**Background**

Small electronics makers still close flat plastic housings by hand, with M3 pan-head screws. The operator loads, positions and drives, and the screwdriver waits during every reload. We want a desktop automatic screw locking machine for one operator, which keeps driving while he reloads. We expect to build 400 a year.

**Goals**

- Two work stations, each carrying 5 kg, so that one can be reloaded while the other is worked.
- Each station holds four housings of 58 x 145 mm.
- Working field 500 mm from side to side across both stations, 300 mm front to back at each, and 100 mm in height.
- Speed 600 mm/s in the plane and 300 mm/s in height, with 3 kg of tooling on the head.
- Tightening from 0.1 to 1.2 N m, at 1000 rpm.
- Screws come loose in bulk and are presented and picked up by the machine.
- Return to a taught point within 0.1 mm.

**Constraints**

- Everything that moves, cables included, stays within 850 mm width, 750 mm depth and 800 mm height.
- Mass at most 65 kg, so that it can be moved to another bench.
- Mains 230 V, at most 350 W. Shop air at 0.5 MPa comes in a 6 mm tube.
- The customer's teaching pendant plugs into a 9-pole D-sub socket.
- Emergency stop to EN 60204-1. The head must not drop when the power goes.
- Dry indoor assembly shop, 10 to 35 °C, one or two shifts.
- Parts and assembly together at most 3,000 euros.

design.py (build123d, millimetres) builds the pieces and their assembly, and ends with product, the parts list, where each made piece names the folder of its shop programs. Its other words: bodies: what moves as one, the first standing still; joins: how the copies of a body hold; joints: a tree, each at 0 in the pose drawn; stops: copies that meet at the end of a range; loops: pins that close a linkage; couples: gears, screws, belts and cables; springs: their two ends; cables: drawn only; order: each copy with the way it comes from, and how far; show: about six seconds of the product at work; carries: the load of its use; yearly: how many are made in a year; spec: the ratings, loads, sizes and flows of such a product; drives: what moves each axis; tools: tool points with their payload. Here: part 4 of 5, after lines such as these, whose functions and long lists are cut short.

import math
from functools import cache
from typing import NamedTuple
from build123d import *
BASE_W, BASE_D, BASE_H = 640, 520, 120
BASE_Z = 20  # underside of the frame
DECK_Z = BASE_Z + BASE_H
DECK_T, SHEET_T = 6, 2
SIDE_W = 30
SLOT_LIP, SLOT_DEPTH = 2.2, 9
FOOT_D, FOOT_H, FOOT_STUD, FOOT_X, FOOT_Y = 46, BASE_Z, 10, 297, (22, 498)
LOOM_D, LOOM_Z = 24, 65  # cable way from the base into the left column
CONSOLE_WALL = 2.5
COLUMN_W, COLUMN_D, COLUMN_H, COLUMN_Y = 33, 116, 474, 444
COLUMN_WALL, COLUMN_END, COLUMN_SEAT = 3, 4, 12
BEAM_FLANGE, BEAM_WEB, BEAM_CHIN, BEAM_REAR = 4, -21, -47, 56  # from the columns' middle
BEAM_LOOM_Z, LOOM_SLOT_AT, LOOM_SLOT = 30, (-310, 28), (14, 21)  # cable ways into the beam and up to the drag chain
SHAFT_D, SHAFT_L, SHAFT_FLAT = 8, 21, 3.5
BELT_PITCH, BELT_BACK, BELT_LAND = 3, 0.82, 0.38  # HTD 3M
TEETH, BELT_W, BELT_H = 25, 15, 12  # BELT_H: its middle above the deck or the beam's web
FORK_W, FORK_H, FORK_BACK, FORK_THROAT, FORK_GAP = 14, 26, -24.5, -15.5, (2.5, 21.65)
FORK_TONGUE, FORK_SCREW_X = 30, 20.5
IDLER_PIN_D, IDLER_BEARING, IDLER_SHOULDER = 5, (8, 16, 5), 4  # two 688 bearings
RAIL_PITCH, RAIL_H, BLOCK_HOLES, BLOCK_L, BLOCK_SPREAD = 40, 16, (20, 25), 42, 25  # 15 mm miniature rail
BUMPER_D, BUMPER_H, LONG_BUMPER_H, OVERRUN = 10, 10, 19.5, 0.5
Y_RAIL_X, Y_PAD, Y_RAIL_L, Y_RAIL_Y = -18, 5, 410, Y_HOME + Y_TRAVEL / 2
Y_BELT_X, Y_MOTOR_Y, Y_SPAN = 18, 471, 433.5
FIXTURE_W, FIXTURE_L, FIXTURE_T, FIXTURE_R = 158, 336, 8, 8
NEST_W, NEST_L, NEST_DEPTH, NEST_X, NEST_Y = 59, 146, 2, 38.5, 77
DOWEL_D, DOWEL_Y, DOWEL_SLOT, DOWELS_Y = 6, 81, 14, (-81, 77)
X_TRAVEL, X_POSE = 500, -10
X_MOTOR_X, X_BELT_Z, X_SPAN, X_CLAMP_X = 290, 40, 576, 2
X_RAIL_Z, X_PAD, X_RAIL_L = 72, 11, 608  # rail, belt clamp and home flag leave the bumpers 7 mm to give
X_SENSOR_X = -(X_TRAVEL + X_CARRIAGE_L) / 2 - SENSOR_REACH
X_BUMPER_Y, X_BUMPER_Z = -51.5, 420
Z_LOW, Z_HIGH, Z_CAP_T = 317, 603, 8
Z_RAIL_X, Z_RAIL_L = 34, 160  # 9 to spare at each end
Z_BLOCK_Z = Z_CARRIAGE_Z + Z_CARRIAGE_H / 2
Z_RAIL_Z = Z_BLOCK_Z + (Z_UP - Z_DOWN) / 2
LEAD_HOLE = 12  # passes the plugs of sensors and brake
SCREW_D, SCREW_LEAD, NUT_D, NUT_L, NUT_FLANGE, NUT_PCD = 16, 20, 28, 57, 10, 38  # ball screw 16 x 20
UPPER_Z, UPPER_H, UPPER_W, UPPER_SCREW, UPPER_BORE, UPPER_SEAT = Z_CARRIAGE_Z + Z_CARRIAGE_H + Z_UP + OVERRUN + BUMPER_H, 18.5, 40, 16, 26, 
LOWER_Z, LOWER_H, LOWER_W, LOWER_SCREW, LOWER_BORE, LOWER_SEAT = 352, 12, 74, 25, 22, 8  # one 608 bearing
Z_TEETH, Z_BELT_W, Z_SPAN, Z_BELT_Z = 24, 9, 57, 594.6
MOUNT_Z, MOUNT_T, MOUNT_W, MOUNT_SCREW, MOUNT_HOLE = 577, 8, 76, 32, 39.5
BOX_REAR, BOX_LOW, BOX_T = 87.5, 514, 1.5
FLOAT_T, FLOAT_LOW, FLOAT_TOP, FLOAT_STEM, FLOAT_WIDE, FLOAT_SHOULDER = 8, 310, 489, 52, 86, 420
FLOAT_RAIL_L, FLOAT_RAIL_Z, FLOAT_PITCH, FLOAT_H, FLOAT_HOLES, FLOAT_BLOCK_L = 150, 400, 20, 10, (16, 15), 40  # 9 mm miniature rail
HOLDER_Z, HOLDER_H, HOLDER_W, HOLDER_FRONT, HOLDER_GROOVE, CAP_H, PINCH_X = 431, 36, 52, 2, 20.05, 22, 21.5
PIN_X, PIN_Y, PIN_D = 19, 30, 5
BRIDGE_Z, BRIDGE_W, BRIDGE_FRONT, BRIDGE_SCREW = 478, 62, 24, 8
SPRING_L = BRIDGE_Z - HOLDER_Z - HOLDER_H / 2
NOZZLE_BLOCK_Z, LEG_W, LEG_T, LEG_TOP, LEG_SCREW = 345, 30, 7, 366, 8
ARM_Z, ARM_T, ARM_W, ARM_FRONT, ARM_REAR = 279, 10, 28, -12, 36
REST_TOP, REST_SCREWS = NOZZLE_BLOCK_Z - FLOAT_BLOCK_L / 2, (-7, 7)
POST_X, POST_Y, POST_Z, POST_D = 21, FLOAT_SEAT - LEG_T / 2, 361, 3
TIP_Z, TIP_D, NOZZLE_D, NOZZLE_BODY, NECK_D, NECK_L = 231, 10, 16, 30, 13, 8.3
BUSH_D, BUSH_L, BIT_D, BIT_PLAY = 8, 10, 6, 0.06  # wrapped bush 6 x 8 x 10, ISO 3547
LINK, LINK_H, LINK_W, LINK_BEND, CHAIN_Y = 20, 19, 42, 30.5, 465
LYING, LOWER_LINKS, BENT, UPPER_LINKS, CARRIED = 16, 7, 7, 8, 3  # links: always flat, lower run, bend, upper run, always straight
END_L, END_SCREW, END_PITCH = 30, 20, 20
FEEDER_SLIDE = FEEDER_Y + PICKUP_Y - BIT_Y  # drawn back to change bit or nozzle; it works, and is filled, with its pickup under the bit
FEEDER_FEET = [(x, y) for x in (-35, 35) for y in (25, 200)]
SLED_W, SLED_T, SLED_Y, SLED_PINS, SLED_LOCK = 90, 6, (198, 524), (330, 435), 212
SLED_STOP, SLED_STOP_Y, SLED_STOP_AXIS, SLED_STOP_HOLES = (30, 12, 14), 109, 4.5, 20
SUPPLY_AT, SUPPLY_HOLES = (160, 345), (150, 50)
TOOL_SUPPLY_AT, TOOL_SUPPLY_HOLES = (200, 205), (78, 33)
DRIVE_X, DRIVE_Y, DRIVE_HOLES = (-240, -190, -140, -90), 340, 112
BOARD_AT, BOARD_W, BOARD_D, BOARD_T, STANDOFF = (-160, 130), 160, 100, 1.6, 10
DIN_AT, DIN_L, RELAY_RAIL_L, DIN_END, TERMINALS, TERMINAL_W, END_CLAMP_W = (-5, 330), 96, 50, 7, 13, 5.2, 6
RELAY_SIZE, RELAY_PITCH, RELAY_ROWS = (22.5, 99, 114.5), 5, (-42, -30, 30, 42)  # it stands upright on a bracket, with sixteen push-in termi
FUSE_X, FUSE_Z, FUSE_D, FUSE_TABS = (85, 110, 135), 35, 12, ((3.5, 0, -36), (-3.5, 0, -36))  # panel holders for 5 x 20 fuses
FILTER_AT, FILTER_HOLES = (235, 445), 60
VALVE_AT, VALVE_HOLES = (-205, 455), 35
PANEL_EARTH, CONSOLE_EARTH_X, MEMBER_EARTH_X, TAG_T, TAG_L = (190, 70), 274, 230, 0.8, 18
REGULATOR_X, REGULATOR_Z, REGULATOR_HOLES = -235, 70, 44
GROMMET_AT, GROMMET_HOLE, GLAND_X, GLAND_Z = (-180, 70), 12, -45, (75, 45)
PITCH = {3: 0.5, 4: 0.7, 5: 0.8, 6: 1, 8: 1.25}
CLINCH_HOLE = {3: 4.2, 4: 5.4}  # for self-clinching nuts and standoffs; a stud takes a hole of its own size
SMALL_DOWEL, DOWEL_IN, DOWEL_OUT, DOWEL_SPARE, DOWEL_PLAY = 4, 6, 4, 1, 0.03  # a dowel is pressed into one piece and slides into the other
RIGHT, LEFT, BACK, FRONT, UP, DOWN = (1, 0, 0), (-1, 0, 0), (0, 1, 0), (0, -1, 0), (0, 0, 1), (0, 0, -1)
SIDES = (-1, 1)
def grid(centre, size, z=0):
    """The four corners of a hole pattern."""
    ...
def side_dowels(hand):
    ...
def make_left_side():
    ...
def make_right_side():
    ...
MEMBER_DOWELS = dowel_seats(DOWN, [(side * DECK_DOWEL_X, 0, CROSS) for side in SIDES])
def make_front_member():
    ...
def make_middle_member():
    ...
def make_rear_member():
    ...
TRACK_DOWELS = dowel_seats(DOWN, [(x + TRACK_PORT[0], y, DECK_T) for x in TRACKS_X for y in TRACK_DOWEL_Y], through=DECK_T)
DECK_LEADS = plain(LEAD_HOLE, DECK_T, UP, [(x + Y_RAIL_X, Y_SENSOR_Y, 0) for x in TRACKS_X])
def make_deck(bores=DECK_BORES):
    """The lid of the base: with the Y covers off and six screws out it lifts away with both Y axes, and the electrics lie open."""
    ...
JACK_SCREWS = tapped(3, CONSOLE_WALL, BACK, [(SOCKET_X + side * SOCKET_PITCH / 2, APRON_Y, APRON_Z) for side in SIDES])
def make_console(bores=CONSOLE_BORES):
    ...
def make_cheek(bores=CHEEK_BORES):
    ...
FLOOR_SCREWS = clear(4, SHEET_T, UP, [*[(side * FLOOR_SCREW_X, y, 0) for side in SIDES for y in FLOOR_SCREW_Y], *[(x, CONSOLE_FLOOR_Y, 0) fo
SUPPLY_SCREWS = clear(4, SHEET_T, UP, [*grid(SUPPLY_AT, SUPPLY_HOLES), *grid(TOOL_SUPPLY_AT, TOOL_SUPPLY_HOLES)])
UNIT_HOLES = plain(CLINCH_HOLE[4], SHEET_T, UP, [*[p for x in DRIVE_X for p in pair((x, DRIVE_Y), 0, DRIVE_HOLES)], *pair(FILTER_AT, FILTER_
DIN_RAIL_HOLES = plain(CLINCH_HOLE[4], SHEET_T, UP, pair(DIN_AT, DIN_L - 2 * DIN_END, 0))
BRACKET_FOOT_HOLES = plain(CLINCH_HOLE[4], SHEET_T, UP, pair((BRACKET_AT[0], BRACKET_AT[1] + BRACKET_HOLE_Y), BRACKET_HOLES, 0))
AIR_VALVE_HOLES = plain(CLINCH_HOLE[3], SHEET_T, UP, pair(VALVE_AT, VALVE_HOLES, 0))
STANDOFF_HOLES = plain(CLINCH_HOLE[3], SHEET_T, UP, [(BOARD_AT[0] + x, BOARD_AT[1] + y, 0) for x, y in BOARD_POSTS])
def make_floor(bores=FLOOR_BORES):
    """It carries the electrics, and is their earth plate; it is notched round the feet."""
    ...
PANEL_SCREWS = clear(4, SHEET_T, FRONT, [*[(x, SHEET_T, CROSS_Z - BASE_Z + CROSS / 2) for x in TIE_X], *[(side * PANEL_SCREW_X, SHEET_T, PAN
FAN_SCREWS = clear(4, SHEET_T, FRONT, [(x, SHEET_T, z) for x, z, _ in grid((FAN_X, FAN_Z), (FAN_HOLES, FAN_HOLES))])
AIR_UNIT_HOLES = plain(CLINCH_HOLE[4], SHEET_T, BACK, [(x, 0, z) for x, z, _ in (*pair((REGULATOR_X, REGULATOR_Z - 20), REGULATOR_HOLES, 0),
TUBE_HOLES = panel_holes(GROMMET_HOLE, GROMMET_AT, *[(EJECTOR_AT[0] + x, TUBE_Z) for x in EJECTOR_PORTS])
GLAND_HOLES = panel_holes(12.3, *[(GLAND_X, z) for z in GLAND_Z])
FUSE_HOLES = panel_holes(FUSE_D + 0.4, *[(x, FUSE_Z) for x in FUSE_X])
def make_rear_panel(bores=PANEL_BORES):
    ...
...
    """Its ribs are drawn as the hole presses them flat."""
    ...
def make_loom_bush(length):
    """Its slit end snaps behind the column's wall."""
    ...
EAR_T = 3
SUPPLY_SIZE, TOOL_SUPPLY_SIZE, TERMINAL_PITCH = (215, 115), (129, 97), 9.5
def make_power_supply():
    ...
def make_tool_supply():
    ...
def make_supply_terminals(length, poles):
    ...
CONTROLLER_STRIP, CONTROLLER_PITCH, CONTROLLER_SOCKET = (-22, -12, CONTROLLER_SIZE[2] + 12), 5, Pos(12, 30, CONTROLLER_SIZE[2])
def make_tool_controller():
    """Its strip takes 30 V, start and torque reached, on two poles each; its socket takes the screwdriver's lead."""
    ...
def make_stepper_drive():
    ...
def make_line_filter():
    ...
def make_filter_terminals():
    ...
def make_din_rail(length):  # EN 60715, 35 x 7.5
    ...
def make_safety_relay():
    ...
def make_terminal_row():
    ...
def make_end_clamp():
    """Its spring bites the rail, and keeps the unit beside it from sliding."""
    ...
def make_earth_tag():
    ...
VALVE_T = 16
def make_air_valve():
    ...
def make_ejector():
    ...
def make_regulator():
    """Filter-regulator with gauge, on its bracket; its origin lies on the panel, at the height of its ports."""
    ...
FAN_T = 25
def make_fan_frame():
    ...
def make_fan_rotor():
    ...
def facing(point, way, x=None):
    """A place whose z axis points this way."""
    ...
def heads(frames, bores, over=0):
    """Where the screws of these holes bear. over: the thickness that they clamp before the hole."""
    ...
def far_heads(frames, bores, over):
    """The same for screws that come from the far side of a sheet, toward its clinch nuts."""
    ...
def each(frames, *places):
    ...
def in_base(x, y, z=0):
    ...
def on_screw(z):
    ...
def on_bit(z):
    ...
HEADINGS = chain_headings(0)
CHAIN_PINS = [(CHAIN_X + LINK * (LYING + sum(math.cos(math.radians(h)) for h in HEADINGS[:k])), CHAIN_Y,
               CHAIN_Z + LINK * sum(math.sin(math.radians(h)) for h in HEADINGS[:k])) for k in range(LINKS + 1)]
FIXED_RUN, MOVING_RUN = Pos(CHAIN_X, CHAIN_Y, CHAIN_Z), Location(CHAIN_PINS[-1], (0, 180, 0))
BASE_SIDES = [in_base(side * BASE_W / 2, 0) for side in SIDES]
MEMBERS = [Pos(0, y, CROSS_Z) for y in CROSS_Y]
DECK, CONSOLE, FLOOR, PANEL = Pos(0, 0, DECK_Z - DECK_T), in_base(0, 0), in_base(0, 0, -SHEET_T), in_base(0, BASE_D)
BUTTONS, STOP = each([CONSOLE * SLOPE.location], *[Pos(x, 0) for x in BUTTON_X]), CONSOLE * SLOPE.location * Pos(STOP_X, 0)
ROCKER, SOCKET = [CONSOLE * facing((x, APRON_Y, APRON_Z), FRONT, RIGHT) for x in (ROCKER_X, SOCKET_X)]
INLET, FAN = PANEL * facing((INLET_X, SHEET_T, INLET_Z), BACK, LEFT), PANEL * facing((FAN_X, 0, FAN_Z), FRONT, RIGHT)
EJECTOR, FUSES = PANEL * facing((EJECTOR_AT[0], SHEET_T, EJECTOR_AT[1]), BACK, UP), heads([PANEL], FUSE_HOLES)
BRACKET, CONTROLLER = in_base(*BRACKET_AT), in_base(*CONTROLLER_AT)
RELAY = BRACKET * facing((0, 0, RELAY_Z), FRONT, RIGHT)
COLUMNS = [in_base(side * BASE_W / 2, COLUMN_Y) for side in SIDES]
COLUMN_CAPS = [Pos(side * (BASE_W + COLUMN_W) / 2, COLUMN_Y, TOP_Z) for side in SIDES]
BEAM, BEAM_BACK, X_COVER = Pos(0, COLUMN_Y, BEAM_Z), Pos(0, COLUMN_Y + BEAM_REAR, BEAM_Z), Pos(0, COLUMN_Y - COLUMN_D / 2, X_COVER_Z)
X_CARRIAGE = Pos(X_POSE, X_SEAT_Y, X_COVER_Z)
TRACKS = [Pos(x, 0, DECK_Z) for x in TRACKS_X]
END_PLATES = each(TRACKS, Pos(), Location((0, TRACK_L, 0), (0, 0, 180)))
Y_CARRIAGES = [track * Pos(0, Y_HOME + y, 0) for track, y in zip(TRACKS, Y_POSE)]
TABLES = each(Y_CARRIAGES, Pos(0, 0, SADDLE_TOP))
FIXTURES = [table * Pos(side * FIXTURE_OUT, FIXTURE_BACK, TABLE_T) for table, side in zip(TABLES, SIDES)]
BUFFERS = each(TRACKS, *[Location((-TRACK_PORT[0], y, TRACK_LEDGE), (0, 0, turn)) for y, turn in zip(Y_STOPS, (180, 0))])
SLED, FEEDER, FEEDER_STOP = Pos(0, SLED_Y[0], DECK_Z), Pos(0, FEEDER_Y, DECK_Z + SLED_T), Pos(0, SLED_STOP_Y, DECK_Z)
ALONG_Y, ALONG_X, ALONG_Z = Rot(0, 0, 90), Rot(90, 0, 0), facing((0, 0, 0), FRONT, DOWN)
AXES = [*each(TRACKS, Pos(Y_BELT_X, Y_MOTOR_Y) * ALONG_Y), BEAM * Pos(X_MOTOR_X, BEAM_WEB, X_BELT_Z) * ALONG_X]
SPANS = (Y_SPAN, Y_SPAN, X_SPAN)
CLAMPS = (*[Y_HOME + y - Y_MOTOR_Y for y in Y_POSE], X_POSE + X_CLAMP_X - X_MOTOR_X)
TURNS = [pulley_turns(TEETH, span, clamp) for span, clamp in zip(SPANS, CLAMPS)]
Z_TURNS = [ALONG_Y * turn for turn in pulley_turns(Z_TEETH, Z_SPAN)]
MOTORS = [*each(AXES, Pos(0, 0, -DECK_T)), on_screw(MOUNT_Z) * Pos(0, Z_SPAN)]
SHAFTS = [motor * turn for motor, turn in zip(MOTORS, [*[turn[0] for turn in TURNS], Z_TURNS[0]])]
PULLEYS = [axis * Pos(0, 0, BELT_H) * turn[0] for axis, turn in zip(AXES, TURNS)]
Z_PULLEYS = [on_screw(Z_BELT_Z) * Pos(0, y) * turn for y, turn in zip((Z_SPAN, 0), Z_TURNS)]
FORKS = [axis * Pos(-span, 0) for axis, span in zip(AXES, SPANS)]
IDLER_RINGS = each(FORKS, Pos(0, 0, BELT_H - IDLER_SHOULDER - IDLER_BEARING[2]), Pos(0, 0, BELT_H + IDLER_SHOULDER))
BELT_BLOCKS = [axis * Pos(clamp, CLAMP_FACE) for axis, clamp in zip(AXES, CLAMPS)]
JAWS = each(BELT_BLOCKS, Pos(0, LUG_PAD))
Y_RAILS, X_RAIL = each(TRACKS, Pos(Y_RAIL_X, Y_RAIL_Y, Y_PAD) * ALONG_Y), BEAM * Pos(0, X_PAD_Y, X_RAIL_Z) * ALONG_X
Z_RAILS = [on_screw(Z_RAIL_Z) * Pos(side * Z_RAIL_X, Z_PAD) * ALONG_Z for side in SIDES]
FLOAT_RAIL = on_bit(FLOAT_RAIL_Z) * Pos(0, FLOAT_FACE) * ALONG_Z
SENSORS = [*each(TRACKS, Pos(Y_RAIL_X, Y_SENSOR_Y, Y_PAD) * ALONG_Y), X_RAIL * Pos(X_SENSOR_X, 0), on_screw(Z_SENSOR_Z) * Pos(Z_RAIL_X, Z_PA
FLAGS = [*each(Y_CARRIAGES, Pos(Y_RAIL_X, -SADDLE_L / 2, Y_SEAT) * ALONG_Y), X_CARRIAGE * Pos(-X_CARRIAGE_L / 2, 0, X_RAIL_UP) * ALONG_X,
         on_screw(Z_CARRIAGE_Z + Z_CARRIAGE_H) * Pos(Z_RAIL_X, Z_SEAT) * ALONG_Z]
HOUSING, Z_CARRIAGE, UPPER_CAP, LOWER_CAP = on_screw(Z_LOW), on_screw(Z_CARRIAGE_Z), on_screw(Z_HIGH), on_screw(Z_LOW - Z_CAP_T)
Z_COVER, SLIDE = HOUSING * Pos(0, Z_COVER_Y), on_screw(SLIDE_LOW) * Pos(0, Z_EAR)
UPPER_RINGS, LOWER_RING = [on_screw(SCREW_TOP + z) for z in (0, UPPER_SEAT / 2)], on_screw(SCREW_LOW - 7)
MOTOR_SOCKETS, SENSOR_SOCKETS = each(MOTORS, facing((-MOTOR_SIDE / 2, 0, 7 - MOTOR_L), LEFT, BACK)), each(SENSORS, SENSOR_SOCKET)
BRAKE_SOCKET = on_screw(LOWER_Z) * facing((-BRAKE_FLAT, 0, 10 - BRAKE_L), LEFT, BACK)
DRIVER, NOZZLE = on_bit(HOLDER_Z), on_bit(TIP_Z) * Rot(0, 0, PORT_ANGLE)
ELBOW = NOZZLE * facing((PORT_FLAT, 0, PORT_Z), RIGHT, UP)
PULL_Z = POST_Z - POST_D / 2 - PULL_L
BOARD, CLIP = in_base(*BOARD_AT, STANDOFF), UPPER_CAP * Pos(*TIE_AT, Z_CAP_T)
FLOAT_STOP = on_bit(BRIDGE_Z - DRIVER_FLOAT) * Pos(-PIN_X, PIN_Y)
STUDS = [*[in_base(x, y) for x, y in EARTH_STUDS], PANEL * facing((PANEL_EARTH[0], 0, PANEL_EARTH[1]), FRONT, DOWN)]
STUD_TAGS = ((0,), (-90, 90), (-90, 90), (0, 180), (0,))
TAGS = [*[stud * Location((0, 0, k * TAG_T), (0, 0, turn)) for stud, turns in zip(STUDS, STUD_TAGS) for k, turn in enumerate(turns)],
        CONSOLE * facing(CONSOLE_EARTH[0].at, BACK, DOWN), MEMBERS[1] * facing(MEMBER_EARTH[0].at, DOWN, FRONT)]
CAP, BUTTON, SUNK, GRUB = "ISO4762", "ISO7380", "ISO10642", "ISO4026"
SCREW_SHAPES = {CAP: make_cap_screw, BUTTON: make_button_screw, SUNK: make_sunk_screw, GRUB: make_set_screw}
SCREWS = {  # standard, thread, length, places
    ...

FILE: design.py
    "Floor screw": (BUTTON, 4, 8, heads([FLOOR], FLOOR_SCREWS)),
    "Rear panel screw": (BUTTON, 4, 10, heads([PANEL], PANEL_SCREWS)),
    "Supply screw": (BUTTON, 4, 6, heads([FLOOR], SUPPLY_SCREWS)),
    "Unit screw": (BUTTON, 4, 8, far_heads([FLOOR], UNIT_HOLES, EAR_T)),
    "DIN rail screw": (BUTTON, 4, 6, [*far_heads([FLOOR], DIN_RAIL_HOLES, 1), *far_heads([BRACKET], RELAY_RAIL_HOLES, 1)]),
    "Bracket screw": (BUTTON, 4, 8, heads([BRACKET], BRACKET_SCREWS)),
    "Valve screw": (CAP, 3, 20, far_heads([FLOOR], AIR_VALVE_HOLES, VALVE_T)),
    "Earth screw": (BUTTON, 4, 6, each(TAGS[-2:], Pos(0, 0, TAG_T))),
    "Board screw": (BUTTON, 3, 6, heads([BOARD], BOARD_BORES)),

    "Fan screw": (BUTTON, 4, 35, heads([PANEL], FAN_SCREWS)),
    "Regulator screw": (BUTTON, 4, 8, far_heads([PANEL], AIR_UNIT_HOLES[:2], EAR_T)),
    "Ejector screw": (BUTTON, 4, 8, far_heads([PANEL], AIR_UNIT_HOLES[2:], EAR_T)),
    "Column bolt": (CAP, 8, 20, [at for frame, side in zip(COLUMNS, SIDES) for at in heads([frame], column_bolts(side))]),
    "Column cap screw": (BUTTON, 3, 8, heads(COLUMN_CAPS, COLUMN_CAP_BORES)),
    "Beam screw": (CAP, 4, 12, [at for frame, side in zip(COLUMNS, SIDES) for at in heads([frame], beam_screws(side, COLUMN_WALL))]),
    "Long beam screw": (CAP, 4, 20, [at for frame, side in zip(COLUMNS, SIDES) for at in heads([frame], beam_screws(side, COLUMN_SEAT))]),
    "Beam back screw": (BUTTON, 3, 8, heads([BEAM_BACK], BEAM_BACK_BORES)),
    "X cover screw": (BUTTON, 4, 12, heads([X_COVER], X_COVER_BORES)),
    "Motor screw": (CAP, 4, 10, heads(MOTORS, MOTOR_SCREWS)),
    "Pulley set screw": (GRUB, 4, 4, [at * facing((SHAFT_FLAT + 4, 0, hub_screw(belt)), RIGHT) for pulleys, belt in ((PULLEYS, BELT_W), (Z_PULLEYS, Z_BELT_W)) for at in pulleys]),
    "Anchor screw": (CAP, 4, 25, heads(FORKS, ANCHOR_SCREWS)),
    "Draw screw": (BUTTON, 4, 16, heads(FORKS, DRAW_SCREW)),
    "Fork screw": (BUTTON, 4, 8, each(FORKS, Pos(FORK_SCREW_X, 0, FORK_GAP[0]))),
    "Bumper block screw": (CAP, 4, 20, heads(BUFFERS, BUFFER_SCREWS)),
    "Jaw screw": (CAP, 3, 12, heads(JAWS, JAW_SCREWS)),
    "Sensor screw": (CAP, 3, 8, heads(SENSORS, SENSOR_SCREWS)),
    "Flag screw": (BUTTON, 3, 6, heads(FLAGS, FLAG_BORES)),
    "Y rail screw": (CAP, 3, 10, heads(Y_RAILS, rail_holes(15, Y_RAIL_L))),
    "Y block screw": (SUNK, 3, 10, heads(Y_CARRIAGES, Y_BLOCK_SCREWS)),
    "Y clamp screw": (SUNK, 3, 12, heads(Y_CARRIAGES, Y_CLAMP_SCREWS)),
    "End plate screw": (BUTTON, 4, 12, heads(END_PLATES, END_PLATE_BORES)),
    "Table screw": (SUNK, 3, 16, heads(TABLES, TABLE_SCREWS)),
    "Fixture screw": (SUNK, 5, 12, heads(FIXTURES, FIXTURE_SCREWS)),
    "X rail screw": (CAP, 3, 10, heads([X_RAIL], rail_holes(15, X_RAIL_L))),
    "X block screw": (CAP, 3, 8, heads([X_CARRIAGE], X_BLOCK_SCREWS)),
    "X clamp screw": (SUNK, 3, 20, heads([X_CARRIAGE], X_CLAMP_SCREWS)),
    "Housing screw": (SUNK, 5, 16, heads([HOUSING], HANG_SCREWS)),
    "Motor plate screw": (SUNK, 4, 16, heads([HOUSING], MOUNT_SCREWS)),
    "Bearing block screw": (BUTTON, 4, 10, heads([HOUSING], BEARING_BLOCK_SCREWS)),
    "Z rail screw": (CAP, 3, 10, heads(Z_RAILS, rail_holes(15, Z_RAIL_L))),
    "Z block screw": (CAP, 3, 25, heads([Z_CARRIAGE], Z_BLOCK_SCREWS)),
    "Ball nut screw": (CAP, 5, 20, heads([Z_CARRIAGE], NUT_SCREWS)),
    "Retainer screw": (BUTTON, 3, 8, heads([on_screw(UPPER_Z + UPPER_H)], RETAINER_BORES)),
    "Brake screw": (CAP, 3, 35, heads([on_screw(LOWER_Z)], BRAKE_SCREWS)),
    "Motor box screw": (BUTTON, 4, 12, heads([on_screw(BOX_LOW)], BOX_SCREWS)),
    "Z cap screw": (BUTTON, 3, 16, [*heads([LOWER_CAP], cap_screws(0, UP)), *heads([UPPER_CAP], cap_screws(Z_CAP_T, DOWN))]),
    "Z cover screw": (BUTTON, 3, 8, heads([Z_COVER], Z_COVER_BORES)),
    "Clip screw": (BUTTON, 3, 6, [CLIP * Pos(0, 0, 1.2)]),
    "Spare clip screw": (BUTTON, 3, 6, heads([UPPER_CAP], SPARE_TIE)),
    "Slide plate screw": (CAP, 4, 12, heads([SLIDE], SLIDE_HOLES[:4])),
    "Float plate screw": (CAP, 4, 16, heads([on_bit(FLOAT_LOW)], FLOAT_SCREWS)),
    "Float rail screw": (CAP, 3, 8, heads([FLOAT_RAIL], rail_holes(9, FLOAT_RAIL_L))),
    "Rest screw": (SUNK, 3, 16, heads([on_bit(FLOAT_LOW)], REST_SCREW_HOLES)),
    "Bridge screw": (CAP, 3, 20, heads([on_bit(BRIDGE_Z)], BRIDGE_SCREWS)),
    "Holder screw": (CAP, 3, 10, heads([DRIVER], HOLDER_SCREWS)),
    "Pinch screw": (CAP, 4, 20, heads([DRIVER], PINCH_SCREWS)),
    "Float stop screw": (GRUB, 4, 25, [FLOAT_STOP]),
    "Leg screw": (CAP, 3, 6, heads([on_bit(LEG_LOW)], LEG_SCREWS)),
    "Arm screw": (CAP, 3, 16, heads([on_bit(ARM_Z)], ARM_SCREWS)),
    "Nozzle set screw": (GRUB, 3, 6, [on_bit(ARM_Z) * facing((NECK_GROOVE_D / 2 + 6, 0, ARM_T / 2), RIGHT)]),
    "Arm set screw": (GRUB, 3, 6, heads([on_bit(ARM_Z)], ARM_PLUG)),
    "Chain screw": (BUTTON, 3, 6, [*heads([FIXED_RUN], chain_screws(-END_SCREW)), *heads([MOVING_RUN], chain_screws(CARRIED * LINK + END_SCREW))]),
    "Feeder screw": (SUNK, 4, 12, heads([SLED], SLED_SCREWS)),
    "Feeder stop bolt": (CAP, 4, 20, heads([FEEDER_STOP], SLED_STOP_SCREWS)),
    "Feeder stop screw": (GRUB, 4, 20, [SLED * facing((0, -FEEDER_SLIDE - 20, SLED_STOP_AXIS), FRONT)]),
}
DOWELS = {  # diameter, and for each piece that grips them: its place and its seats
    "Deck dowel": (SMALL_DOWEL, {"Front member": (MEMBERS[0], MEMBER_DOWELS)}),
    "Track dowel": (SMALL_DOWEL, {"Deck": (DECK, TRACK_DOWELS)}),
    "Column dowel": (DOWEL_D, {"Left side": (BASE_SIDES[0], side_dowels(-1)), "Right side": (BASE_SIDES[1], side_dowels(1))}),
    "Beam dowel": (SMALL_DOWEL, {"Beam": (BEAM, BEAM_DOWEL_SEATS)}),
    "Housing dowel": (SMALL_DOWEL, {"X carriage": (X_CARRIAGE, HANG_DOWELS)}),
    "Slide plate dowel": (SMALL_DOWEL, {"Z carriage": (Z_CARRIAGE, SLIDE_DOWELS)}),
    "Float plate dowel": (SMALL_DOWEL, {"Slide plate": (SLIDE, FLOAT_DOWELS)}),
}
PLACES = {
    **{name: [at for frame, seats in hosts.values() for at in heads([frame], seats, -DOWEL_IN)] for name, (_, hosts) in DOWELS.items()},
    **{name: entry[3] for name, entry in SCREWS.items()},
    "Cheek": [in_base(-BASE_W / 2 - SHEET_T, 0), in_base(BASE_W / 2, 0)],
    "Foot": [in_base(side * FOOT_X, y) for side in SIDES for y in FOOT_Y],
    "Slot nut": [facing((side * (BASE_W / 2 - SLOT_LIP), COLUMN_Y + bolt.at[1], BASE_Z + bolt.at[2]), (side, 0, 0), BACK) for side in SIDES for bolt in column_bolts(side)],
    "Column cap": COLUMN_CAPS,
    "Y track": TRACKS, "Y cover": TRACKS, "Y end plate": END_PLATES, "Y rail": Y_RAILS,
    "Y rail block": each(Y_CARRIAGES, *[Pos(Y_RAIL_X, side * BLOCK_SPREAD, Y_PAD) * ALONG_Y for side in SIDES]),
    "Y carriage": Y_CARRIAGES, "Table plate": TABLES, "Fixture": FIXTURES,
    "Fixture dowel": each(FIXTURES, *[Pos(-NEST_X, y, FIXTURE_T - NEST_DEPTH - 12) for y in DOWELS_Y]),
    "Feeder dowel": [DECK * Pos(0, y) for y in SLED_PINS],
    "Bumper block": BUFFERS, "Bumper": [*heads(BUFFERS, BUFFER_THREAD), *heads([on_screw(UPPER_Z)], UPPER_BUMPERS)], "Z bumper": heads([on_screw(LOWER_Z)], LOWER_BUMPERS),
    "X bumper": [facing((side * BASE_W / 2, COLUMN_Y + X_BUMPER_Y, X_BUMPER_Z), (-side, 0, 0)) for side in SIDES],
    "X rail block": each([X_RAIL], *[Pos(X_POSE + side * BLOCK_SPREAD, 0) for side in SIDES]),
    "Z rail": Z_RAILS, "Z rail block": each(Z_RAILS, Pos(Z_RAIL_Z - Z_BLOCK_Z, 0)),
    "Float block": each([FLOAT_RAIL], *[Pos(FLOAT_RAIL_Z - z, 0) for z in (HOLDER_Z, NOZZLE_BLOCK_Z)]),
    "Motor stator": MOTORS, "Motor end caps": MOTORS, "Motor shaft": SHAFTS, "Pulley": PULLEYS, "Z pulley": Z_PULLEYS,
    "Motor socket": MOTOR_SOCKETS, "Motor plug": MOTOR_SOCKETS, "Sensor plug": SENSOR_SOCKETS,
    "Idler fork": FORKS, "Idler pin": FORKS, "Tension anchor": FORKS, "Idler sleeve": each(FORKS, Pos(0, 0, BELT_H)),
    "Idler": [fork * Pos(0, 0, BELT_H) * turn[1] for fork, turn in zip(FORKS, TURNS)],
    "Idler bearing inner ring": IDLER_RINGS, "Idler bearing outer ring": IDLER_RINGS,
    "Belt block": BELT_BLOCKS, "Belt jaw": JAWS,
    "Home sensor": SENSORS, "Home flag": FLAGS,
    "Thrust bearing inner ring": UPPER_RINGS, "Thrust bearing outer ring": UPPER_RINGS,
    "Spring post": [on_bit(REST_TOP) * Pos(POST_X, POST_Y), on_bit(POST_Z) * facing((LEG_W / 2, POST_Y, 0), RIGHT, BACK)],
    "Chain link": [Location(pin, (0, -heading, 0)) for pin, heading in zip(CHAIN_PINS, HEADINGS)],
    "Button body": BUTTONS, "Button": BUTTONS, "Button nut": BUTTONS,
    "Jack screw": heads([CONSOLE], JACK_SCREWS, 1),
    "Lead bush": [*heads([DECK], DECK_LEADS), BEAM * facing((X_SENSOR_X, BEAM_WEB + DECK_T, X_RAIL_Z), BACK), *heads([HOUSING], Z_LEADS)],
    "Stepper drive": [in_base(x, DRIVE_Y) for x in DRIVE_X],
    "Standoff": [FLOOR * Pos(bore.at) for bore in STANDOFF_HOLES],
    "Clinch nut": [*heads([FLOOR], [*UNIT_HOLES, *DIN_RAIL_HOLES, *BRACKET_FOOT_HOLES]), *heads([BRACKET], RELAY_RAIL_HOLES), *heads([PANEL], AIR_UNIT_HOLES)],
    "Small clinch nut": heads([FLOOR], AIR_VALVE_HOLES),
    "Grommet": heads([PANEL], TUBE_HOLES), "Cable gland": heads([PANEL], GLAND_HOLES), "Gland nut": far_heads([PANEL], GLAND_HOLES, 0),
    "Drive fuse": FUSES[:2], "Control fuse": FUSES[2:], "Fuse holder nut": far_heads([PANEL], FUSE_HOLES, 0),
    "End clamp": [rail * Pos(side * (width + END_CLAMP_W) / 2, 0) for rail, width in ((in_base(*DIN_AT), TERMINALS * TERMINAL_W), (RELAY, RELAY_SIZE[0])) for side in SIDES],
    "Earth stud": each(STUDS, Pos(0, 0, -SHEET_T)), "Earth tag": TAGS, "Earth nut": [stud * Pos(0, 0, len(turns) * TAG_T) for stud, turns in zip(STUDS, STUD_TAGS)],
    "Fan nut": far_heads([PANEL], FAN_SCREWS, FAN_T),
}
PLACES["Foot stud"] = PLACES["Foot"]


def placed(name, shape):
    return [place * shape for place in PLACES[name]]


def screws(name):
    standard, m, length, _ = SCREWS[name]
    return placed(name, SCREW_SHAPES[standard](m, length))


def dowels(name):
    return placed(name, make_dowel(DOWELS[name][0], DOWEL_IN + DOWEL_OUT))


if __name__ == "__main__":
    assembly = Compound(children=[
        BASE_SIDES[0] * make_left_side(),  # Left side-1
        BASE_SIDES[1] * make_right_side(),  # Right side-1
        MEMBERS[0] * make_front_member(),  # Front member-1
        MEMBERS[1] * make_middle_member(),  # Middle member-1
        MEMBERS[2] * make_rear_member(),  # Rear member-1
        DECK * make_deck(),  # Deck-1
        CONSOLE * make_console(),  # Console-1
        *placed("Cheek", make_cheek()),  # Cheek
        FLOOR * make_floor(),  # Floor-1
        PANEL * make_rear_panel(),  # Rear panel-1
        *placed("Foot", make_foot()),  # Foot
        *placed("Foot stud", make_foot_stud()),  # Foot stud
        *placed("Slot nut", make_slot_nut()),  # Slot nut
        COLUMNS[0] * make_left_column(),  # Left column-1
        COLUMNS[1] * make_right_column(),  # Right column-1
        *placed("Column cap", make_column_cap()),  # Column cap
        BEAM * make_beam(),  # Beam-1
        BEAM_BACK * make_beam_back(),  # Beam back-1
        X_COVER * make_x_cover(),  # X cover-1
        X_RAIL * make_rail(15, X_RAIL_L),  # X rail-1
        *placed("X rail block", make_rail_block(15)),  # X rail block
        X_CARRIAGE * make_x_carriage(),  # X carriage-1
        *placed("X bumper", make_bumper(LONG_BUMPER_H)),  # X bumper
        *placed("Y track", make_y_track()),  # Y track
        *placed("Y cover", make_y_cover()),  # Y cover
        *placed("Y end plate", make_y_end_plate()),  # Y end plate
        *placed("Y rail", make_rail(15, Y_RAIL_L)),  # Y rail
        *placed("Y rail block", make_rail_block(15)),  # Y rail block
        *placed("Y carriage", make_y_carriage()),  # Y carriage
        *placed("Table plate", make_table_plate()),  # Table plate
        *placed("Fixture", make_fixture()),  # Fixture
        *placed("Fixture dowel", make_dowel(DOWEL_D, 12)),  # Fixture dowel
        *placed("Bumper", make_bumper(BUMPER_H)),  # Bumper
        *placed("Bumper block", make_bumper_block()),  # Bumper block
        *placed("Z bumper", make_bumper(LONG_BUMPER_H)),  # Z bumper
        *placed("Motor stator", make_motor_stator()),  # Motor stator
        *placed("Motor end caps", make_motor_caps()),  # Motor end caps
        *placed("Motor shaft", make_motor_shaft()),  # Motor shaft
        *placed("Motor socket", make_socket(XH4)),  # Motor socket
        *placed("Motor plug", make_plug(XH4)),  # Motor plug
        *placed("Pulley", make_pulley(TEETH, BELT_W)),  # Pulley
        *placed("Idler", make_idler()),  # Idler
        *placed("Idler bearing inner ring", make_ring(IDLER_BEARING[0], 10.4, IDLER_BEARING[2])),  # Idler bearing inner ring
        *placed("Idler bearing outer ring", make_ring(10.4, *IDLER_BEARING[1:])),  # Idler bearing outer ring
        *placed("Idler sleeve", make_idler_sleeve()),  # Idler sleeve
        *placed("Idler pin", make_dowel(IDLER_PIN_D, FORK_H)),  # Idler pin
        *placed("Idler fork", make_idler_fork()),  # Idler fork
        *placed("Tension anchor", make_tension_anchor()),  # Tension anchor
        AXES[0] * Pos(0, 0, BELT_H) * make_belt(TEETH, SPANS[0], BELT_W, CLAMPS[0]),  # Left belt-1
        AXES[1] * Pos(0, 0, BELT_H) * make_belt(TEETH, SPANS[1], BELT_W, CLAMPS[1]),  # Right belt-1
        AXES[2] * Pos(0, 0, BELT_H) * make_belt(TEETH, SPANS[2], BELT_W, CLAMPS[2]),  # X belt-1
        *placed("Belt block", make_belt_block()),  # Belt block
        *placed("Belt jaw", make_belt_jaw()),  # Belt jaw
        *placed("Home sensor", make_home_sensor()),  # Home sensor
        *placed("Sensor plug", make_plug(PH3)),  # Sensor plug
        *placed("Home flag", make_home_flag()),  # Home flag
        HOUSING * make_z_housing(),  # Z housing-1
        LOWER_CAP * make_lower_cap(),  # Lower cap-1
        UPPER_CAP * make_upper_cap(),  # Upper cap-1
        Z_COVER * make_z_cover(),  # Z cover-1
        *placed("Z rail", make_rail(15, Z_RAIL_L)),  # Z rail
        *placed("Z rail block", make_rail_block(15)),  # Z rail block
        Z_CARRIAGE * make_z_carriage(),  # Z carriage-1
        on_screw(SCREW_LOW) * Z_TURNS[1] * make_ball_screw(),  # Ball screw-1
        Z_CARRIAGE * make_ball_nut(),  # Ball nut-1
        on_screw(UPPER_Z) * make_upper_bearing_block(),  # Upper bearing block-1
        *placed("Thrust bearing inner ring", make_ring(10, 15, UPPER_SEAT / 2)),  # Thrust bearing inner ring
        *placed("Thrust bearing outer ring", make_ring(15, UPPER_BORE, UPPER_SEAT / 2)),  # Thrust bearing outer ring
        on_screw(UPPER_Z + UPPER_H) * make_bearing_retainer(),  # Bearing retainer-1
        on_screw(UPPER_Z + UPPER_H) * make_lock_nut(),  # Lock nut-1
        on_screw(LOWER_Z) * make_lower_bearing_block(),  # Lower bearing block-1
        LOWER_RING * make_ring(8, 12.5, 7),  # Lower bearing inner ring-1
        LOWER_RING * make_ring(12.5, LOWER_BORE, 7),  # Lower bearing outer ring-1
        on_screw(SCREW_LOW + KEY_Z) * Z_TURNS[1] * make_key(),  # Key-1
        on_screw(LOWER_Z) * make_brake(),  # Brake-1
        on_screw(LOWER_Z) * Z_TURNS[1] * make_brake_disc(),  # Brake disc-1
        BRAKE_SOCKET * make_socket(PH2),  # Brake socket-1
        BRAKE_SOCKET * make_plug(PH2),  # Brake plug-1
        on_screw(MOUNT_Z) * make_motor_plate(),  # Motor plate-1
        *placed("Z pulley", make_pulley(Z_TEETH, Z_BELT_W)),  # Z pulley
        on_screw(Z_BELT_Z) * Pos(0, Z_SPAN) * ALONG_Y * make_belt(Z_TEETH, Z_SPAN, Z_BELT_W),  # Z belt-1
        on_screw(BOX_LOW) * make_motor_box(),  # Motor box-1
        CLIP * make_cable_clip(),  # Cable clip-1
        SLIDE * make_slide_plate(),  # Slide plate-1

        on_bit(FLOAT_LOW) * make_float_plate(),  # Float plate-1
        FLOAT_RAIL * make_rail(9, FLOAT_RAIL_L),  # Float rail-1
        *placed("Float block", make_rail_block(9)),  # Float block
        on_bit(FLOAT_LOW) * make_float_rest(),  # Float rest-1
        on_bit(BRIDGE_Z) * make_spring_bridge(),  # Spring bridge-1
        on_bit(FLOAT_TOP) * Pos(PIN_X, PIN_Y) * make_guide_pin(),  # Guide pin-1
        on_bit(BRIDGE_Z - SPRING_L) * Pos(PIN_X, PIN_Y) * make_float_spring(),  # Float spring-1
        on_bit(PULL_Z) * Pos(POST_X, POST_Y) * make_pull_spring(),  # Pull spring-1
        *placed("Spring post", make_spring_post()),  # Spring post
        DRIVER * Pos(-PIN_X, PIN_Y, HOLDER_H / 2) * make_nut(4, 7, 3.2),  # Float stop nut-1
        DRIVER * make_driver_holder(),  # Driver holder-1
        DRIVER * make_clamp_cap(),  # Clamp cap-1
        DRIVER * make_driver_body(),  # Screwdriver body-1
        DRIVER * make_driver_lever(),  # Screwdriver lever-1
        DRIVER * make_driver_bail(),  # Screwdriver bail-1
        DRIVER * make_driver_nose(),  # Screwdriver nose-1
        DRIVER * make_driver_socket(),  # Screwdriver socket-1
        DRIVER * make_driver_plug(),  # Screwdriver plug-1
        DRIVER * make_driver_chuck(),  # Screwdriver chuck-1
        DRIVER * make_bit(),  # Bit-1
        on_bit(LEG_LOW) * make_nozzle_leg(),  # Nozzle leg-1
        on_bit(ARM_Z) * make_nozzle_arm(),  # Nozzle arm-1
        NOZZLE * make_nozzle(),  # Nozzle-1
        on_bit(TIP_Z + BUSH_Z) * make_ring(BIT_D, BUSH_D, BUSH_L),  # Guide bush-1
        ELBOW * make_air_elbow(),  # Air elbow-1
        FIXED_RUN * make_chain_fixed_run(),  # Chain fixed run-1
        *placed("Chain link", make_chain_link()),  # Chain link
        MOVING_RUN * make_chain_moving_run(),  # Chain moving run-1
        SLED * make_feeder_plate(),  # Feeder plate-1
        *placed("Feeder dowel", make_dowel(DOWEL_D, DECK_T + SLED_T)),  # Feeder dowel
        Pos(0, SLED_LOCK, DECK_Z + SLED_T) * make_thumb_screw(),  # Thumb screw-1
        FEEDER_STOP * make_feeder_stop(),  # Feeder stop-1
        FEEDER_STOP * Pos(0, 0, SLED_STOP_AXIS + 2 + 6) * make_set_screw(4, 6),  # Feeder stop lock-1
        FEEDER * make_feeder_case(),  # Feeder case-1
        FEEDER * make_feeder_lid(),  # Feeder lid-1
        FEEDER * make_feeder_works(),  # Feeder escapement-1
        FEEDER * make_feeder_fittings(),  # Feeder fittings-1
        FEEDER * make_feeder_counter(),  # Feeder counter-1
        FEEDER * make_feeder_display(),  # Feeder display-1
        *placed("Button body", make_button_body()),  # Button body
        *placed("Button", make_button()),  # Button
        *placed("Button nut", make_panel_nut(19, 22)),  # Button nut
        STOP * make_stop_body(),  # Stop body-1
        STOP * make_stop_head(),  # Stop head-1
        STOP * make_panel_nut(16, 19),  # Stop nut-1
        ROCKER * make_rocker_housing(),  # Rocker housing-1
        ROCKER * make_rocker(),  # Rocker-1
        SOCKET * make_pendant_socket(),  # Pendant socket-1
        SOCKET * make_pendant_insert(),  # Pendant socket insert-1
        *placed("Jack screw", make_jack_screw()),  # Jack screw
        INLET * make_inlet(),  # Mains inlet-1
        FAN * make_fan_frame(),  # Fan frame-1
        FAN * make_fan_rotor(),  # Fan rotor-1
        *placed("Fan nut", make_nut(4, 7, 3.2, 1.8)),  # Fan nut
        *placed("Grommet", make_grommet(GROMMET_HOLE, SHEET_T)),  # Grommet
        *placed("Cable gland", make_gland()),  # Cable gland
        *placed("Gland nut", make_nut(12, 17, 5)),  # Gland nut
        on_screw(BOX_LOW) * BOX_LOOM[0].place() * make_grommet(BOX_HOLE, BOX_T),  # Box grommet-1
        *placed("Lead bush", make_lead_bush()),  # Lead bush
        COLUMNS[0] * facing((SIDE_W, 0, LOOM_Z), RIGHT) * make_loom_bush(SIDE_W + COLUMN_WALL),  # Lower loom bush-1
        BEAM * facing((-BASE_W / 2, 0, BEAM_LOOM_Z), RIGHT) * make_loom_bush(COLUMN_WALL),  # Upper loom bush-1
        PANEL * Pos(REGULATOR_X, SHEET_T, REGULATOR_Z) * make_regulator(),  # Air regulator-1
        in_base(*SUPPLY_AT) * make_power_supply(),  # Power supply-1
        in_base(*SUPPLY_AT) * make_supply_terminals(SUPPLY_SIZE[0], 9),  # Power supply terminals-1
        in_base(*TOOL_SUPPLY_AT) * make_tool_supply(),  # Screwdriver supply-1
        in_base(*TOOL_SUPPLY_AT) * make_supply_terminals(TOOL_SUPPLY_SIZE[0], 7),  # Screwdriver supply terminals-1
        CONTROLLER * make_tool_controller(),  # Screwdriver controller-1
        CONTROLLER * CONTROLLER_SOCKET * make_plug(TOOL6),  # Controller plug-1
        *placed("Stepper drive", make_stepper_drive()),  # Stepper drive
        in_base(*FILTER_AT) * make_line_filter(),  # Line filter-1
        in_base(*FILTER_AT) * make_filter_terminals(),  # Line filter terminals-1
        in_base(*DIN_AT) * make_din_rail(DIN_L),  # DIN rail-1
        BRACKET * make_relay_bracket(),  # Relay bracket-1
        RELAY * make_din_rail(RELAY_RAIL_L),  # Relay rail-1
        RELAY * make_safety_relay(),  # Safety relay-1
        in_base(*DIN_AT) * make_terminal_row(),  # Terminal row-1
        *placed("End clamp", make_end_clamp()),  # End clamp
        *placed("Drive fuse", make_fuse_holder()),  # Drive fuse
        *placed("Control fuse", make_fuse_holder()),  # Control fuse
        *placed("Fuse holder nut", make_nut(FUSE_D, 15, 3)),  # Fuse holder nut
        *placed("Earth stud", make_earth_stud()),  # Earth stud
        *placed("Earth tag", make_earth_tag()),  # Earth tag
        *placed("Earth nut", make_nut(4, 7, 3.2, 1.8)),  # Earth nut
        *placed("Clinch nut", make_clinch_nut(4)),  # Clinch nut
        *placed("Small clinch nut", make_clinch_nut(3)),  # Small clinch nut
        in_base(*VALVE_AT) * make_air_valve(),  # Air valve-1
        EJECTOR * make_ejector(),  # Ejector-1
        *placed("Standoff", make_ring(3, CLINCH_HOLE[3], SHEET_T + STANDOFF)),  # Standoff
        BOARD * make_control_board(),  # Control board-1
        *screws("Cross member bolt"),  # Cross member bolt
        *screws("Deck screw"),  # Deck screw
        *screws("Track screw"),  # Track screw
        *screws("Console screw"),  # Console screw
        *screws("Cheek screw"),  # Cheek screw
        *screws("Floor screw"),  # Floor screw
        *screws("Rear panel screw"),  # Rear panel screw
        *screws("Supply screw"),  # Supply screw
        *screws("Unit screw"),  # Unit screw
        *screws("DIN rail screw"),  # DIN rail screw
        *screws("Bracket screw"),  # Bracket screw
        *screws("Valve screw"),  # Valve screw
        *screws("Earth screw"),  # Earth screw
        *screws("Board screw"),  # Board screw
        *screws("Fan screw"),  # Fan screw
        *screws("Regulator screw"),  # Regulator screw
        *screws("Ejector screw"),  # Ejector screw
        *screws("Column bolt"),  # Column bolt
        *screws("Column cap screw"),  # Column cap screw
        *screws("Beam screw"),  # Beam screw
        *screws("Long beam screw"),  # Long beam screw
        *screws("Beam back screw"),  # Beam back screw
        *screws("X cover screw"),  # X cover screw
        *screws("Motor screw"),  # Motor screw
        *screws("Pulley set screw"),  # Pulley set screw
        *screws("Anchor screw"),  # Anchor screw
        *screws("Draw screw"),  # Draw screw
        *screws("Fork screw"),  # Fork screw
        *screws("Bumper block screw"),  # Bumper block screw
        *screws("Jaw screw"),  # Jaw screw
        *screws("Sensor screw"),  # Sensor screw
        *screws("Flag screw"),  # Flag screw
        *screws("Y rail screw"),  # Y rail screw
        *screws("Y block screw"),  # Y block screw
        *screws("Y clamp screw"),  # Y clamp screw
        *screws("End plate screw"),  # End plate screw
        *screws("Table screw"),  # Table screw
        *screws("Fixture screw"),  # Fixture screw
        *screws("X rail screw"),  # X rail screw
        *screws("X block screw"),  # X block screw
        *screws("X clamp screw"),  # X clamp screw
        *screws("Housing screw"),  # Housing screw
        *screws("Motor plate screw"),  # Motor plate screw
        *screws("Bearing block screw"),  # Bearing block screw
        *screws("Z rail screw"),  # Z rail screw
        *screws("Z block screw"),  # Z block screw
        *screws("Ball nut screw"),  # Ball nut screw
        *screws("Retainer screw"),  # Retainer screw
        *screws("Brake screw"),  # Brake screw
        *screws("Motor box screw"),  # Motor box screw
        *screws("Z cap screw"),  # Z cap screw
        *screws("Z cover screw"),  # Z cover screw
        *screws("Clip screw"),  # Clip screw
        *screws("Spare clip screw"),  # Spare clip screw
        *screws("Slide plate screw"),  # Slide plate screw
        *screws("Float plate screw"),  # Float plate screw
        *screws("Float rail screw"),  # Float rail screw
        *screws("Rest screw"),  # Rest screw
        *screws("Bridge screw"),  # Bridge screw
        *screws("Holder screw"),  # Holder screw
        *screws("Pinch screw"),  # Pinch screw
        *screws("Float stop screw"),  # Float stop screw
        *screws("Leg screw"),  # Leg screw
        *screws("Arm screw"),  # Arm screw
        *screws("Nozzle set screw"),  # Nozzle set screw
        *screws("Arm set screw"),  # Arm set screw
        *screws("Chain screw"),  # Chain screw
        *screws("Feeder screw"),  # Feeder screw
        *screws("Feeder stop bolt"),  # Feeder stop bolt
        *screws("Feeder stop screw"),  # Feeder stop screw
        *dowels("Deck dowel"),  # Deck dowel
        *dowels("Track dowel"),  # Track dowel
        *dowels("Column dowel"),  # Column dowel
        *dowels("Beam dowel"),  # Beam dowel
        *dowels("Housing dowel"),  # Housing dowel
        *dowels("Slide plate dowel"),  # Slide plate dowel
        *dowels("Float plate dowel"),  # Float plate dowel
    ])


# ================================================================ the product
def copies(*names):
    return [f"{name}-{k + 1}" for name in names for k in range(len(PLACES.get(name, [name])))]


def share(unit, units, *names):
    """The copies that belong to one of so many like units."""
    return [copy for name in names for k, copy in enumerate(copies(name)) if k * units // len(copies(name)) == unit]


def made(material, finish, *names):
    return {name: {"folder": name.lower().replace(" ", "_"), "material": material, "finish": finish} for name in names}


def bought(unit, parts):
    """A bought unit; each of its parts has a material, a finish, its grams and any threads."""
    return {name: {"bought": unit, "material": material, "finish": finish, "grams": grams, **({"threads": list(threads)} if threads else {})}
            for name, (material, finish, grams, *threads) in parts.items()}


def male(d, z0, z1, pitch=None):
    return {"male": True, "d": d, "pitch": pitch or PITCH[d], "from": [0, 0, z0], "to": [0, 0, z1]}


def female(d, start, way, depth, pitch=None):
    return {"male": False, "d": d, "pitch": pitch or PITCH[d], "from": list(start), "to": [p + w * depth for p, w in zip(start, way)]}


def point(place, x=0, y=0, z=0):
    return [round(v, 3) for v in (place * Pos(x, y, z)).position]


def direction(place, x=0, y=0, z=1):
    return [round(b - a, 4) for a, b in zip(place.position, (place * Pos(x, y, z)).position)]


ANODISED, BLACK, BRIGHT, GROUND = "anodised aluminium", "black plastic", "stainless steel", "ground steel"
BLACK_SCREWS = ("Arm set screw", "Spare clip screw")
BLOCK_THREADS = [female(3, p, DOWN, 4) for p in grid((0, 0), BLOCK_HOLES, RAIL_H)]
FLOAT_THREADS = [female(3, p, DOWN, 3) for p in grid((0, 0), FLOAT_HOLES, FLOAT_H)]


def rail_unit(axis, length):
    return bought(f"profile rail and carriage miniature 15, standard, {length} long, 4.61 kN",
                  {f"{axis} rail": ("bearing steel", GROUND, round(1.06 * length)), f"{axis} rail block": ("bearing steel", GROUND, 59, *BLOCK_THREADS)})


def belt_unit(name, kind, teeth, span, width):
    length = 2 * span + teeth * BELT_PITCH
    return {name: {"bought": f"timing belt HTD 3M, {width} wide, {kind}, {length:g} long", "material": "rubber", "finish": "black rubber", "grams": round(0.0024 * width * length), "flexible": True}}


PIECES = {
    **made("aluminium 6063-T6", ANODISED, "Left side", "Right side", "Console", "Left column", "Right column", "Beam", "X cover", "Y track", "Y cover", "Z housing"),
    **made("aluminium 5052-H32", ANODISED, "Deck", "Cheek", "Column cap", "Beam back", "Y end plate", "Z cover", "Motor box", "Feeder plate"),
    **made("aluminium 6061-T6", "aluminium", "Front member", "Middle member", "Rear member", "Belt block", "Belt jaw", "Idler fork", "Tension anchor",
           "Upper bearing block", "Lower bearing block", "Motor plate", "Bumper block"),
    **made("aluminium 5052-H32", "aluminium", "Relay bracket"),
    **made("aluminium 6061-T6", ANODISED, "X carriage", "Y carriage", "Table plate", "Lower cap", "Upper cap", "Z carriage", "Slide plate", "Float plate",
           "Driver holder", "Clamp cap", "Spring bridge", "Float rest", "Nozzle leg", "Nozzle arm", "Feeder stop"),
    **made("steel DC01", "#cfd3d4 paint", "Floor", "Rear panel"),
    **made("stainless steel 304", BRIGHT, "Home flag", "Bearing retainer"),
    **made("spring steel", "bright steel", "Float spring", "Pull spring"),
    **made("stainless steel 303", BRIGHT, "Nozzle", "Idler sleeve"),
    **made("phenolic laminate", "#e07d2c plastic", "Fixture"),
    **made("FR4", "green", "Control board"),
    **{name: {"bought": f"{standard} M{m}x{length}", "finish": "blackened steel" if name in BLACK_SCREWS else BRIGHT} for name, (standard, m, length, _) in SCREWS.items()},
    **{name: {"bought": f"ISO2338 {d}x{DOWEL_IN + DOWEL_OUT}"} for name, (d, _) in DOWELS.items()},
    "Fixture dowel": {"bought": f"ISO2338 {DOWEL_D}x12"},
    "Feeder dowel": {"bought": f"ISO2338 {DOWEL_D}x{DECK_T + SLED_T}"},
    **bought(f"wrapped composite bush {BIT_D} x {BUSH_D} x {BUSH_L}", {"Guide bush": ("mild steel strip with sintered bronze and PTFE lining", "tin-plated steel", 1.65)}),
    **bought("brass-tipped set screw M4 x 6", {"Feeder stop lock": ("stainless steel", BRIGHT, 0.4, male(4, 0, -5.5))}),
    "Float stop nut": {"bought": "ISO4032 M4"},
    "Fan nut": {"bought": "ISO10511 M4"}, "Earth nut": {"bought": "ISO10511 M4"}, "Earth stud": {"bought": "STUD M4x10"},
    "Clinch nut": {"bought": "CLINCH M4"}, "Small clinch nut": {"bought": "CLINCH M3"}, "Standoff": {"bought": f"STANDOFF M3x{SHEET_T + STANDOFF}"},
    "Idler pin": {"bought": f"ISO2338 {IDLER_PIN_D}x{FORK_H}"},
    "Idler bearing inner ring": {"bought": "BEARING 688"}, "Idler bearing outer ring": {"bought": "BEARING 688"},
    "Lower bearing inner ring": {"bought": "BEARING 608"}, "Lower bearing outer ring": {"bought": "BEARING 608"},
    **bought("angular contact ball bearing 7000, 10 x 26 x 8", {"Thrust bearing inner ring": ("bearing steel", GROUND, 6), "Thrust bearing outer ring": ("bearing steel", GROUND, 14)}),
    **bought(f"rubber foot {FOOT_D} x {FOOT_H} with stud M8 x {FOOT_STUD}", {"Foot": ("rubber", "black rubber", 35), "Foot stud": ("steel", "zinc steel", 16, male(8, 0, FOOT_STUD))}),
    **bought("slot nut, slot 8, M8", {"Slot nut": ("steel", "zinc steel", 10, female(8, (0, 0, 1.2), DOWN, 7))}),
    **bought("polyurethane bumper 10 x 10 with M4 stud", {"Bumper": ("TPU", "black rubber", 1.5, male(4, 0, -5))}),
    **bought("polyurethane bumper 10 x 20 with M4 stud", dict.fromkeys(("X bumper", "Z bumper"), ("TPU", "black rubber", 2.5, male(4, 0, -5)))),
    **rail_unit("X", X_RAIL_L), **rail_unit("Y", Y_RAIL_L), **rail_unit("Z", Z_RAIL_L),
    **bought(f"profile rail and carriage miniature 9, long, {FLOAT_RAIL_L} long, 2.55 kN", {"Float rail": ("bearing steel", GROUND, 57), "Float block": ("bearing steel", GROUND, 26, *FLOAT_THREADS)}),
    **bought("stepper motor NEMA 23, 56 long, 2.8 A, 1.2 N m, with socket", {
        "Motor stator": ("electrical steel and copper", "black paint", 540), "Motor end caps": ("aluminium", "aluminium", 150), "Motor shaft": ("steel", "bright steel", 10), "Motor socket": ("PA6", "white plastic", 0.4)}),
    **bought("keyed plug JST XH, 4 poles, 3 A", {"Motor plug": ("PA6", "white plastic", 0.5)}),
    **bought("keyed plug JST PH, 3 poles, 2 A", {"Sensor plug": ("PA6", "white plastic", 0.2)}),
    **bought("keyed plug JST PH, 2 poles, 2 A", {"Brake plug": ("PA6", "white plastic", 0.15)}),
    **bought("keyed plug Micro-Fit, 6 poles, 5 A", {"Controller plug": ("PA6", BLACK, 1)}),
    **bought(f"timing pulley HTD 3M, {TEETH} teeth, for {BELT_W} mm, bore 8", {"Pulley": ("aluminium", "aluminium", 19, female(4, (HUB_D / 2, 0, hub_screw(BELT_W)), LEFT, 4))}),
    **bought(f"timing pulley HTD 3M, {Z_TEETH} teeth, for {Z_BELT_W} mm, bore 8", {"Z pulley": ("aluminium", "aluminium", 13, female(4, (HUB_D / 2, 0, hub_screw(Z_BELT_W)), LEFT, 4))}),
    **bought(f"toothed idler pulley HTD 3M, {TEETH} teeth, for {BELT_W} mm, with seats for two 688 bearings", {"Idler": ("aluminium", "aluminium", 11)}),
    **belt_unit("Left belt", "open", TEETH, Y_SPAN, BELT_W), **belt_unit("Right belt", "open", TEETH, Y_SPAN, BELT_W), **belt_unit("X belt", "open", TEETH, X_SPAN, BELT_W),
    **belt_unit("Z belt", "endless", Z_TEETH, Z_SPAN, Z_BELT_W),
    **bought("slotted optical sensor 24 V, NPN, 5 mm slot, with socket", {"Home sensor": ("PBT", BLACK, 3)}),
    **bought(f"ball screw and nut {SCREW_D} x {SCREW_LEAD}, thread {SCREW_L - 8} long", {
        "Ball screw": ("bearing steel", "bright steel", 330, male(10, SCREW_L + UPPER_SEAT - 1, SCREW_L + UPPER_SEAT + LOCK_NUT_H + 0.5, 1)), "Ball nut": ("bearing steel", "grey steel", 230)}),
    **bought("bearing lock nut M10 x 1", {"Lock nut": ("steel", "blackened steel", 6, female(10, (0, 0, 0), UP, LOCK_NUT_H, 1))}),
    **bought("parallel key 2 x 2 x 8, DIN 6885", {"Key": ("steel", "bright steel", 0.25)}),
    **bought("spring-applied brake 0.5 N m, 24 V 7 W, bore 6, with flange and socket", {
        "Brake": ("steel", "zinc steel", 195), "Brake socket": ("PA6", "white plastic", 0.15), "Brake disc": ("steel hub, aluminium disc with linings", "black linings", 13)}),
    **bought("nylon cable clip 20", {"Cable clip": ("PA6", "white plastic", 0.8)}),
    **bought(f"shoulder screw {PIN_D} x {PIN_L:g}, M4", {"Guide pin": ("steel", "blackened steel", 10, male(4, -PIN_L, -PIN_L - 8))}),
    **bought("spring post M3, with cross hole", {"Spring post": ("stainless steel", BRIGHT, 0.7, male(3, 0, -5))}),
    **bought("electric screwdriver with DC gear motor 30 V 75 W, 1000 rpm, 1.2 N m, with clutch, remote start and torque signal", {
        "Screwdriver body": ("ABS case with motor and gearing", "#12473f plastic", 440), "Screwdriver lever": ("ABS", BLACK, 8), "Screwdriver bail": ("spring steel", "chrome", 2), "Screwdriver nose": ("steel and nylon", BLACK, 90),
        "Screwdriver socket": ("nickel brass", "chrome", 14), "Screwdriver plug": ("PVC", "black rubber", 12), "Screwdriver chuck": ("steel", "bright steel", 28)}),
    **bought("screwdriver bit PH1, 6 mm half-moon shank, 113 long", {"Bit": ("hardened tool steel", "bright steel", 18)}),
    **bought("push-in elbow M5 for 6 mm tube", {"Air elbow": ("PBT and nickel brass", BLACK, 4.5, male(5, 0, -3))}),
    **bought("drag chain 15 x 30, pitch 20, radius 38, with end brackets", {"Chain fixed run": ("PA6", BLACK, 80), "Chain link": ("PA6", BLACK, 4.6), "Chain moving run": ("PA6", BLACK, 19)}),
    **bought("knurled thumb screw M5 x 12, DIN 464", {"Thumb screw": ("stainless steel", BRIGHT, 16, male(5, 0, -12))}),
    **bought("rotary screw feeder for M3, with counter, 24 V 12 W", {
        "Feeder case": ("steel case with hopper and drives", "#e4e2dc paint", 2400, *[female(4, (x, y, 0), UP, 10) for x, y in FEEDER_FEET]), "Feeder escapement": ("steel", "grey steel", 260),
        "Feeder fittings": ("PBT", "dark grey plastic", 10), "Feeder counter": ("ABS", "#3c477c plastic", 18), "Feeder display": ("acrylic", "#3a2426 plastic", 0.3), "Feeder lid": ("PC", "clear", 11)}),
    **bought("stainless push button for a 19 mm hole, momentary, 2 NO, 5 A", {"Button body": ("stainless steel 304", BRIGHT, 22, male(19, 0, -16, 1)), "Button": ("stainless steel 304", BRIGHT, 3.6),
                                                                 "Button nut": ("nickel brass", "nickel", 3.5, female(19, (0, 0, -CONSOLE_WALL), DOWN, 3, 1))}),
    **bought("emergency stop button 16 mm, 30 mm head, twist release, 2 NC, 3 A", {"Stop body": ("PA6", "#e3b91d plastic", 12, male(16, 0, -10, 1)), "Stop head": ("PC", "#d3202f plastic", 8),
                                                                                    "Stop nut": ("PA6", BLACK, 0.5, female(16, (0, 0, -CONSOLE_WALL), DOWN, 3, 1))}),
    **bought("lit rocker switch 31 x 25, 2-pole, 16 A, 230 V", {"Rocker housing": ("PA6", BLACK, 13), "Rocker": ("PC", "#a3151b plastic", 2)}),
    **bought("D-sub socket DE-9", {"Pendant socket": ("steel and PBT", "nickel", 7), "Pendant socket insert": ("PBT", "#27509b plastic", 0.1)}),
    **bought("D-sub jack screw M3", {"Jack screw": ("nickel brass", "nickel", 0.8, male(3, 0, -5))}),
    **bought("IEC C14 mains inlet, snap-in, with fuse T 4 A, 250 V", {"Mains inlet": ("PA6", BLACK, 22)}),
    **bought("axial fan 80 x 80 x 25 with brushless motor, 24 V 2.4 W, 64 m3/h", {"Fan frame": ("PBT", BLACK, 44), "Fan rotor": ("PBT", BLACK, 30)}),
    **bought("rubber grommet 8 for a 12 mm hole", {"Grommet": ("rubber", "black rubber", 0.9)}),
    **bought("rubber grommet 16 for a 20 mm hole", {"Box grommet": ("rubber", "black rubber", 1.4)}),
    **bought("nylon cable gland M12 x 1.5 for 3 to 6.5 mm, with lock nut", {"Cable gland": ("PA6", BLACK, 3.5, male(12, 0, -8, 1.5)), "Gland nut": ("PA6", BLACK, 0.8, female(12, (0, 0, 0), UP, 5, 1.5))}),
    **bought(f"ribbed nylon cable bush for a {LEAD_HOLE} mm hole, 6 long", {"Lead bush": ("PA6", BLACK, 0.3)}),
    **bought("nylon snap bush for a 24 mm hole, grip 33", {"Lower loom bush": ("PA6", BLACK, 3)}),
    **bought("nylon snap bush for a 24 mm hole, grip 3", {"Upper loom bush": ("PA6", BLACK, 0.6)}),
    **bought("filter-regulator 1/8, 0.05 to 0.7 MPa, with gauge, bracket and 6 mm fittings", {"Air regulator": ("aluminium and PC", "light grey paint", 190)}),
    **bought("enclosed power supply 230 V to 24 V, 14.6 A, 350 W", {"Power supply": ("aluminium case", "aluminium", 760, *[female(4, p, UP, 5) for p in grid((0, 0), SUPPLY_HOLES)]),
                                                                    "Power supply terminals": ("PBT", BLACK, 25)}),
    **bought("enclosed power supply 230 V to 30 V, 3.3 A, 100 W", {
        "Screwdriver supply": ("aluminium case", "aluminium", 380, *[female(4, p, UP, 5) for p in grid((0, 0), TOOL_SUPPLY_HOLES)]),
        "Screwdriver supply terminals": ("PBT", BLACK, 20)}),
    **bought("screwdriver controller 30 V, 2.5 A, with start input, torque output and tool socket", {"Screwdriver controller": ("ABS case with circuit board", BLACK, 140)}),
    **bought("stepper drive 20 to 50 V, 4.2 A peak, step and direction", {"Stepper drive": ("aluminium heat sink and case", "black paint", 230)}),
    **bought("mains line filter 250 V 6 A", {"Line filter": ("steel can", "nickel", 110), "Line filter terminals": ("PBT", BLACK, 3)}),
    **bought(f"DIN rail 35 x 7.5, {DIN_L} long", {"DIN rail": ("steel", "zinc steel", 32)}),
    **bought(f"DIN rail 35 x 7.5, {RELAY_RAIL_L} long", {"Relay rail": ("steel", "zinc steel", 18)}),
    **bought("safety relay 24 V 2 W, two channels, monitored reset, 4 NO paths of 6 A, two of them opening 0.5 s late, each two contacts in series", {"Safety relay": ("PA6 case", "yellow plastic", 210)}),
    **bought(f"row of {TERMINALS} DIN rail terminals, 2.5 mm2, 24 A", {"Terminal row": ("PA6 and brass", "grey plastic", 96)}),
    **bought(f"snap-on end clamp for DIN rail, {END_CLAMP_W} wide", {"End clamp": ("PA6 and spring steel", "grey plastic", 6)}),
    **bought("panel fuse holder with fuse 5 x 20, T 5 A", {"Drive fuse": ("PA6 and brass", BLACK, 8, male(FUSE_D, 0, -11, 1))}),
    **bought("panel fuse holder with fuse 5 x 20, T 2 A", {"Control fuse": ("PA6 and brass", BLACK, 8, male(FUSE_D, 0, -11, 1))}),
    **bought("nylon panel nut M12 x 1", {"Fuse holder nut": ("PA6", BLACK, 0.3, female(FUSE_D, (0, 0, 0), UP, 3, 1))}),
    **bought("toothed ring terminal M4 for 1.5 mm2", {"Earth tag": ("tinned copper", "tin", 1)}),
    **bought("solenoid valve 3/2, 24 V 2.5 W, with 6 mm fittings", {"Air valve": ("aluminium", "aluminium", 110)}),
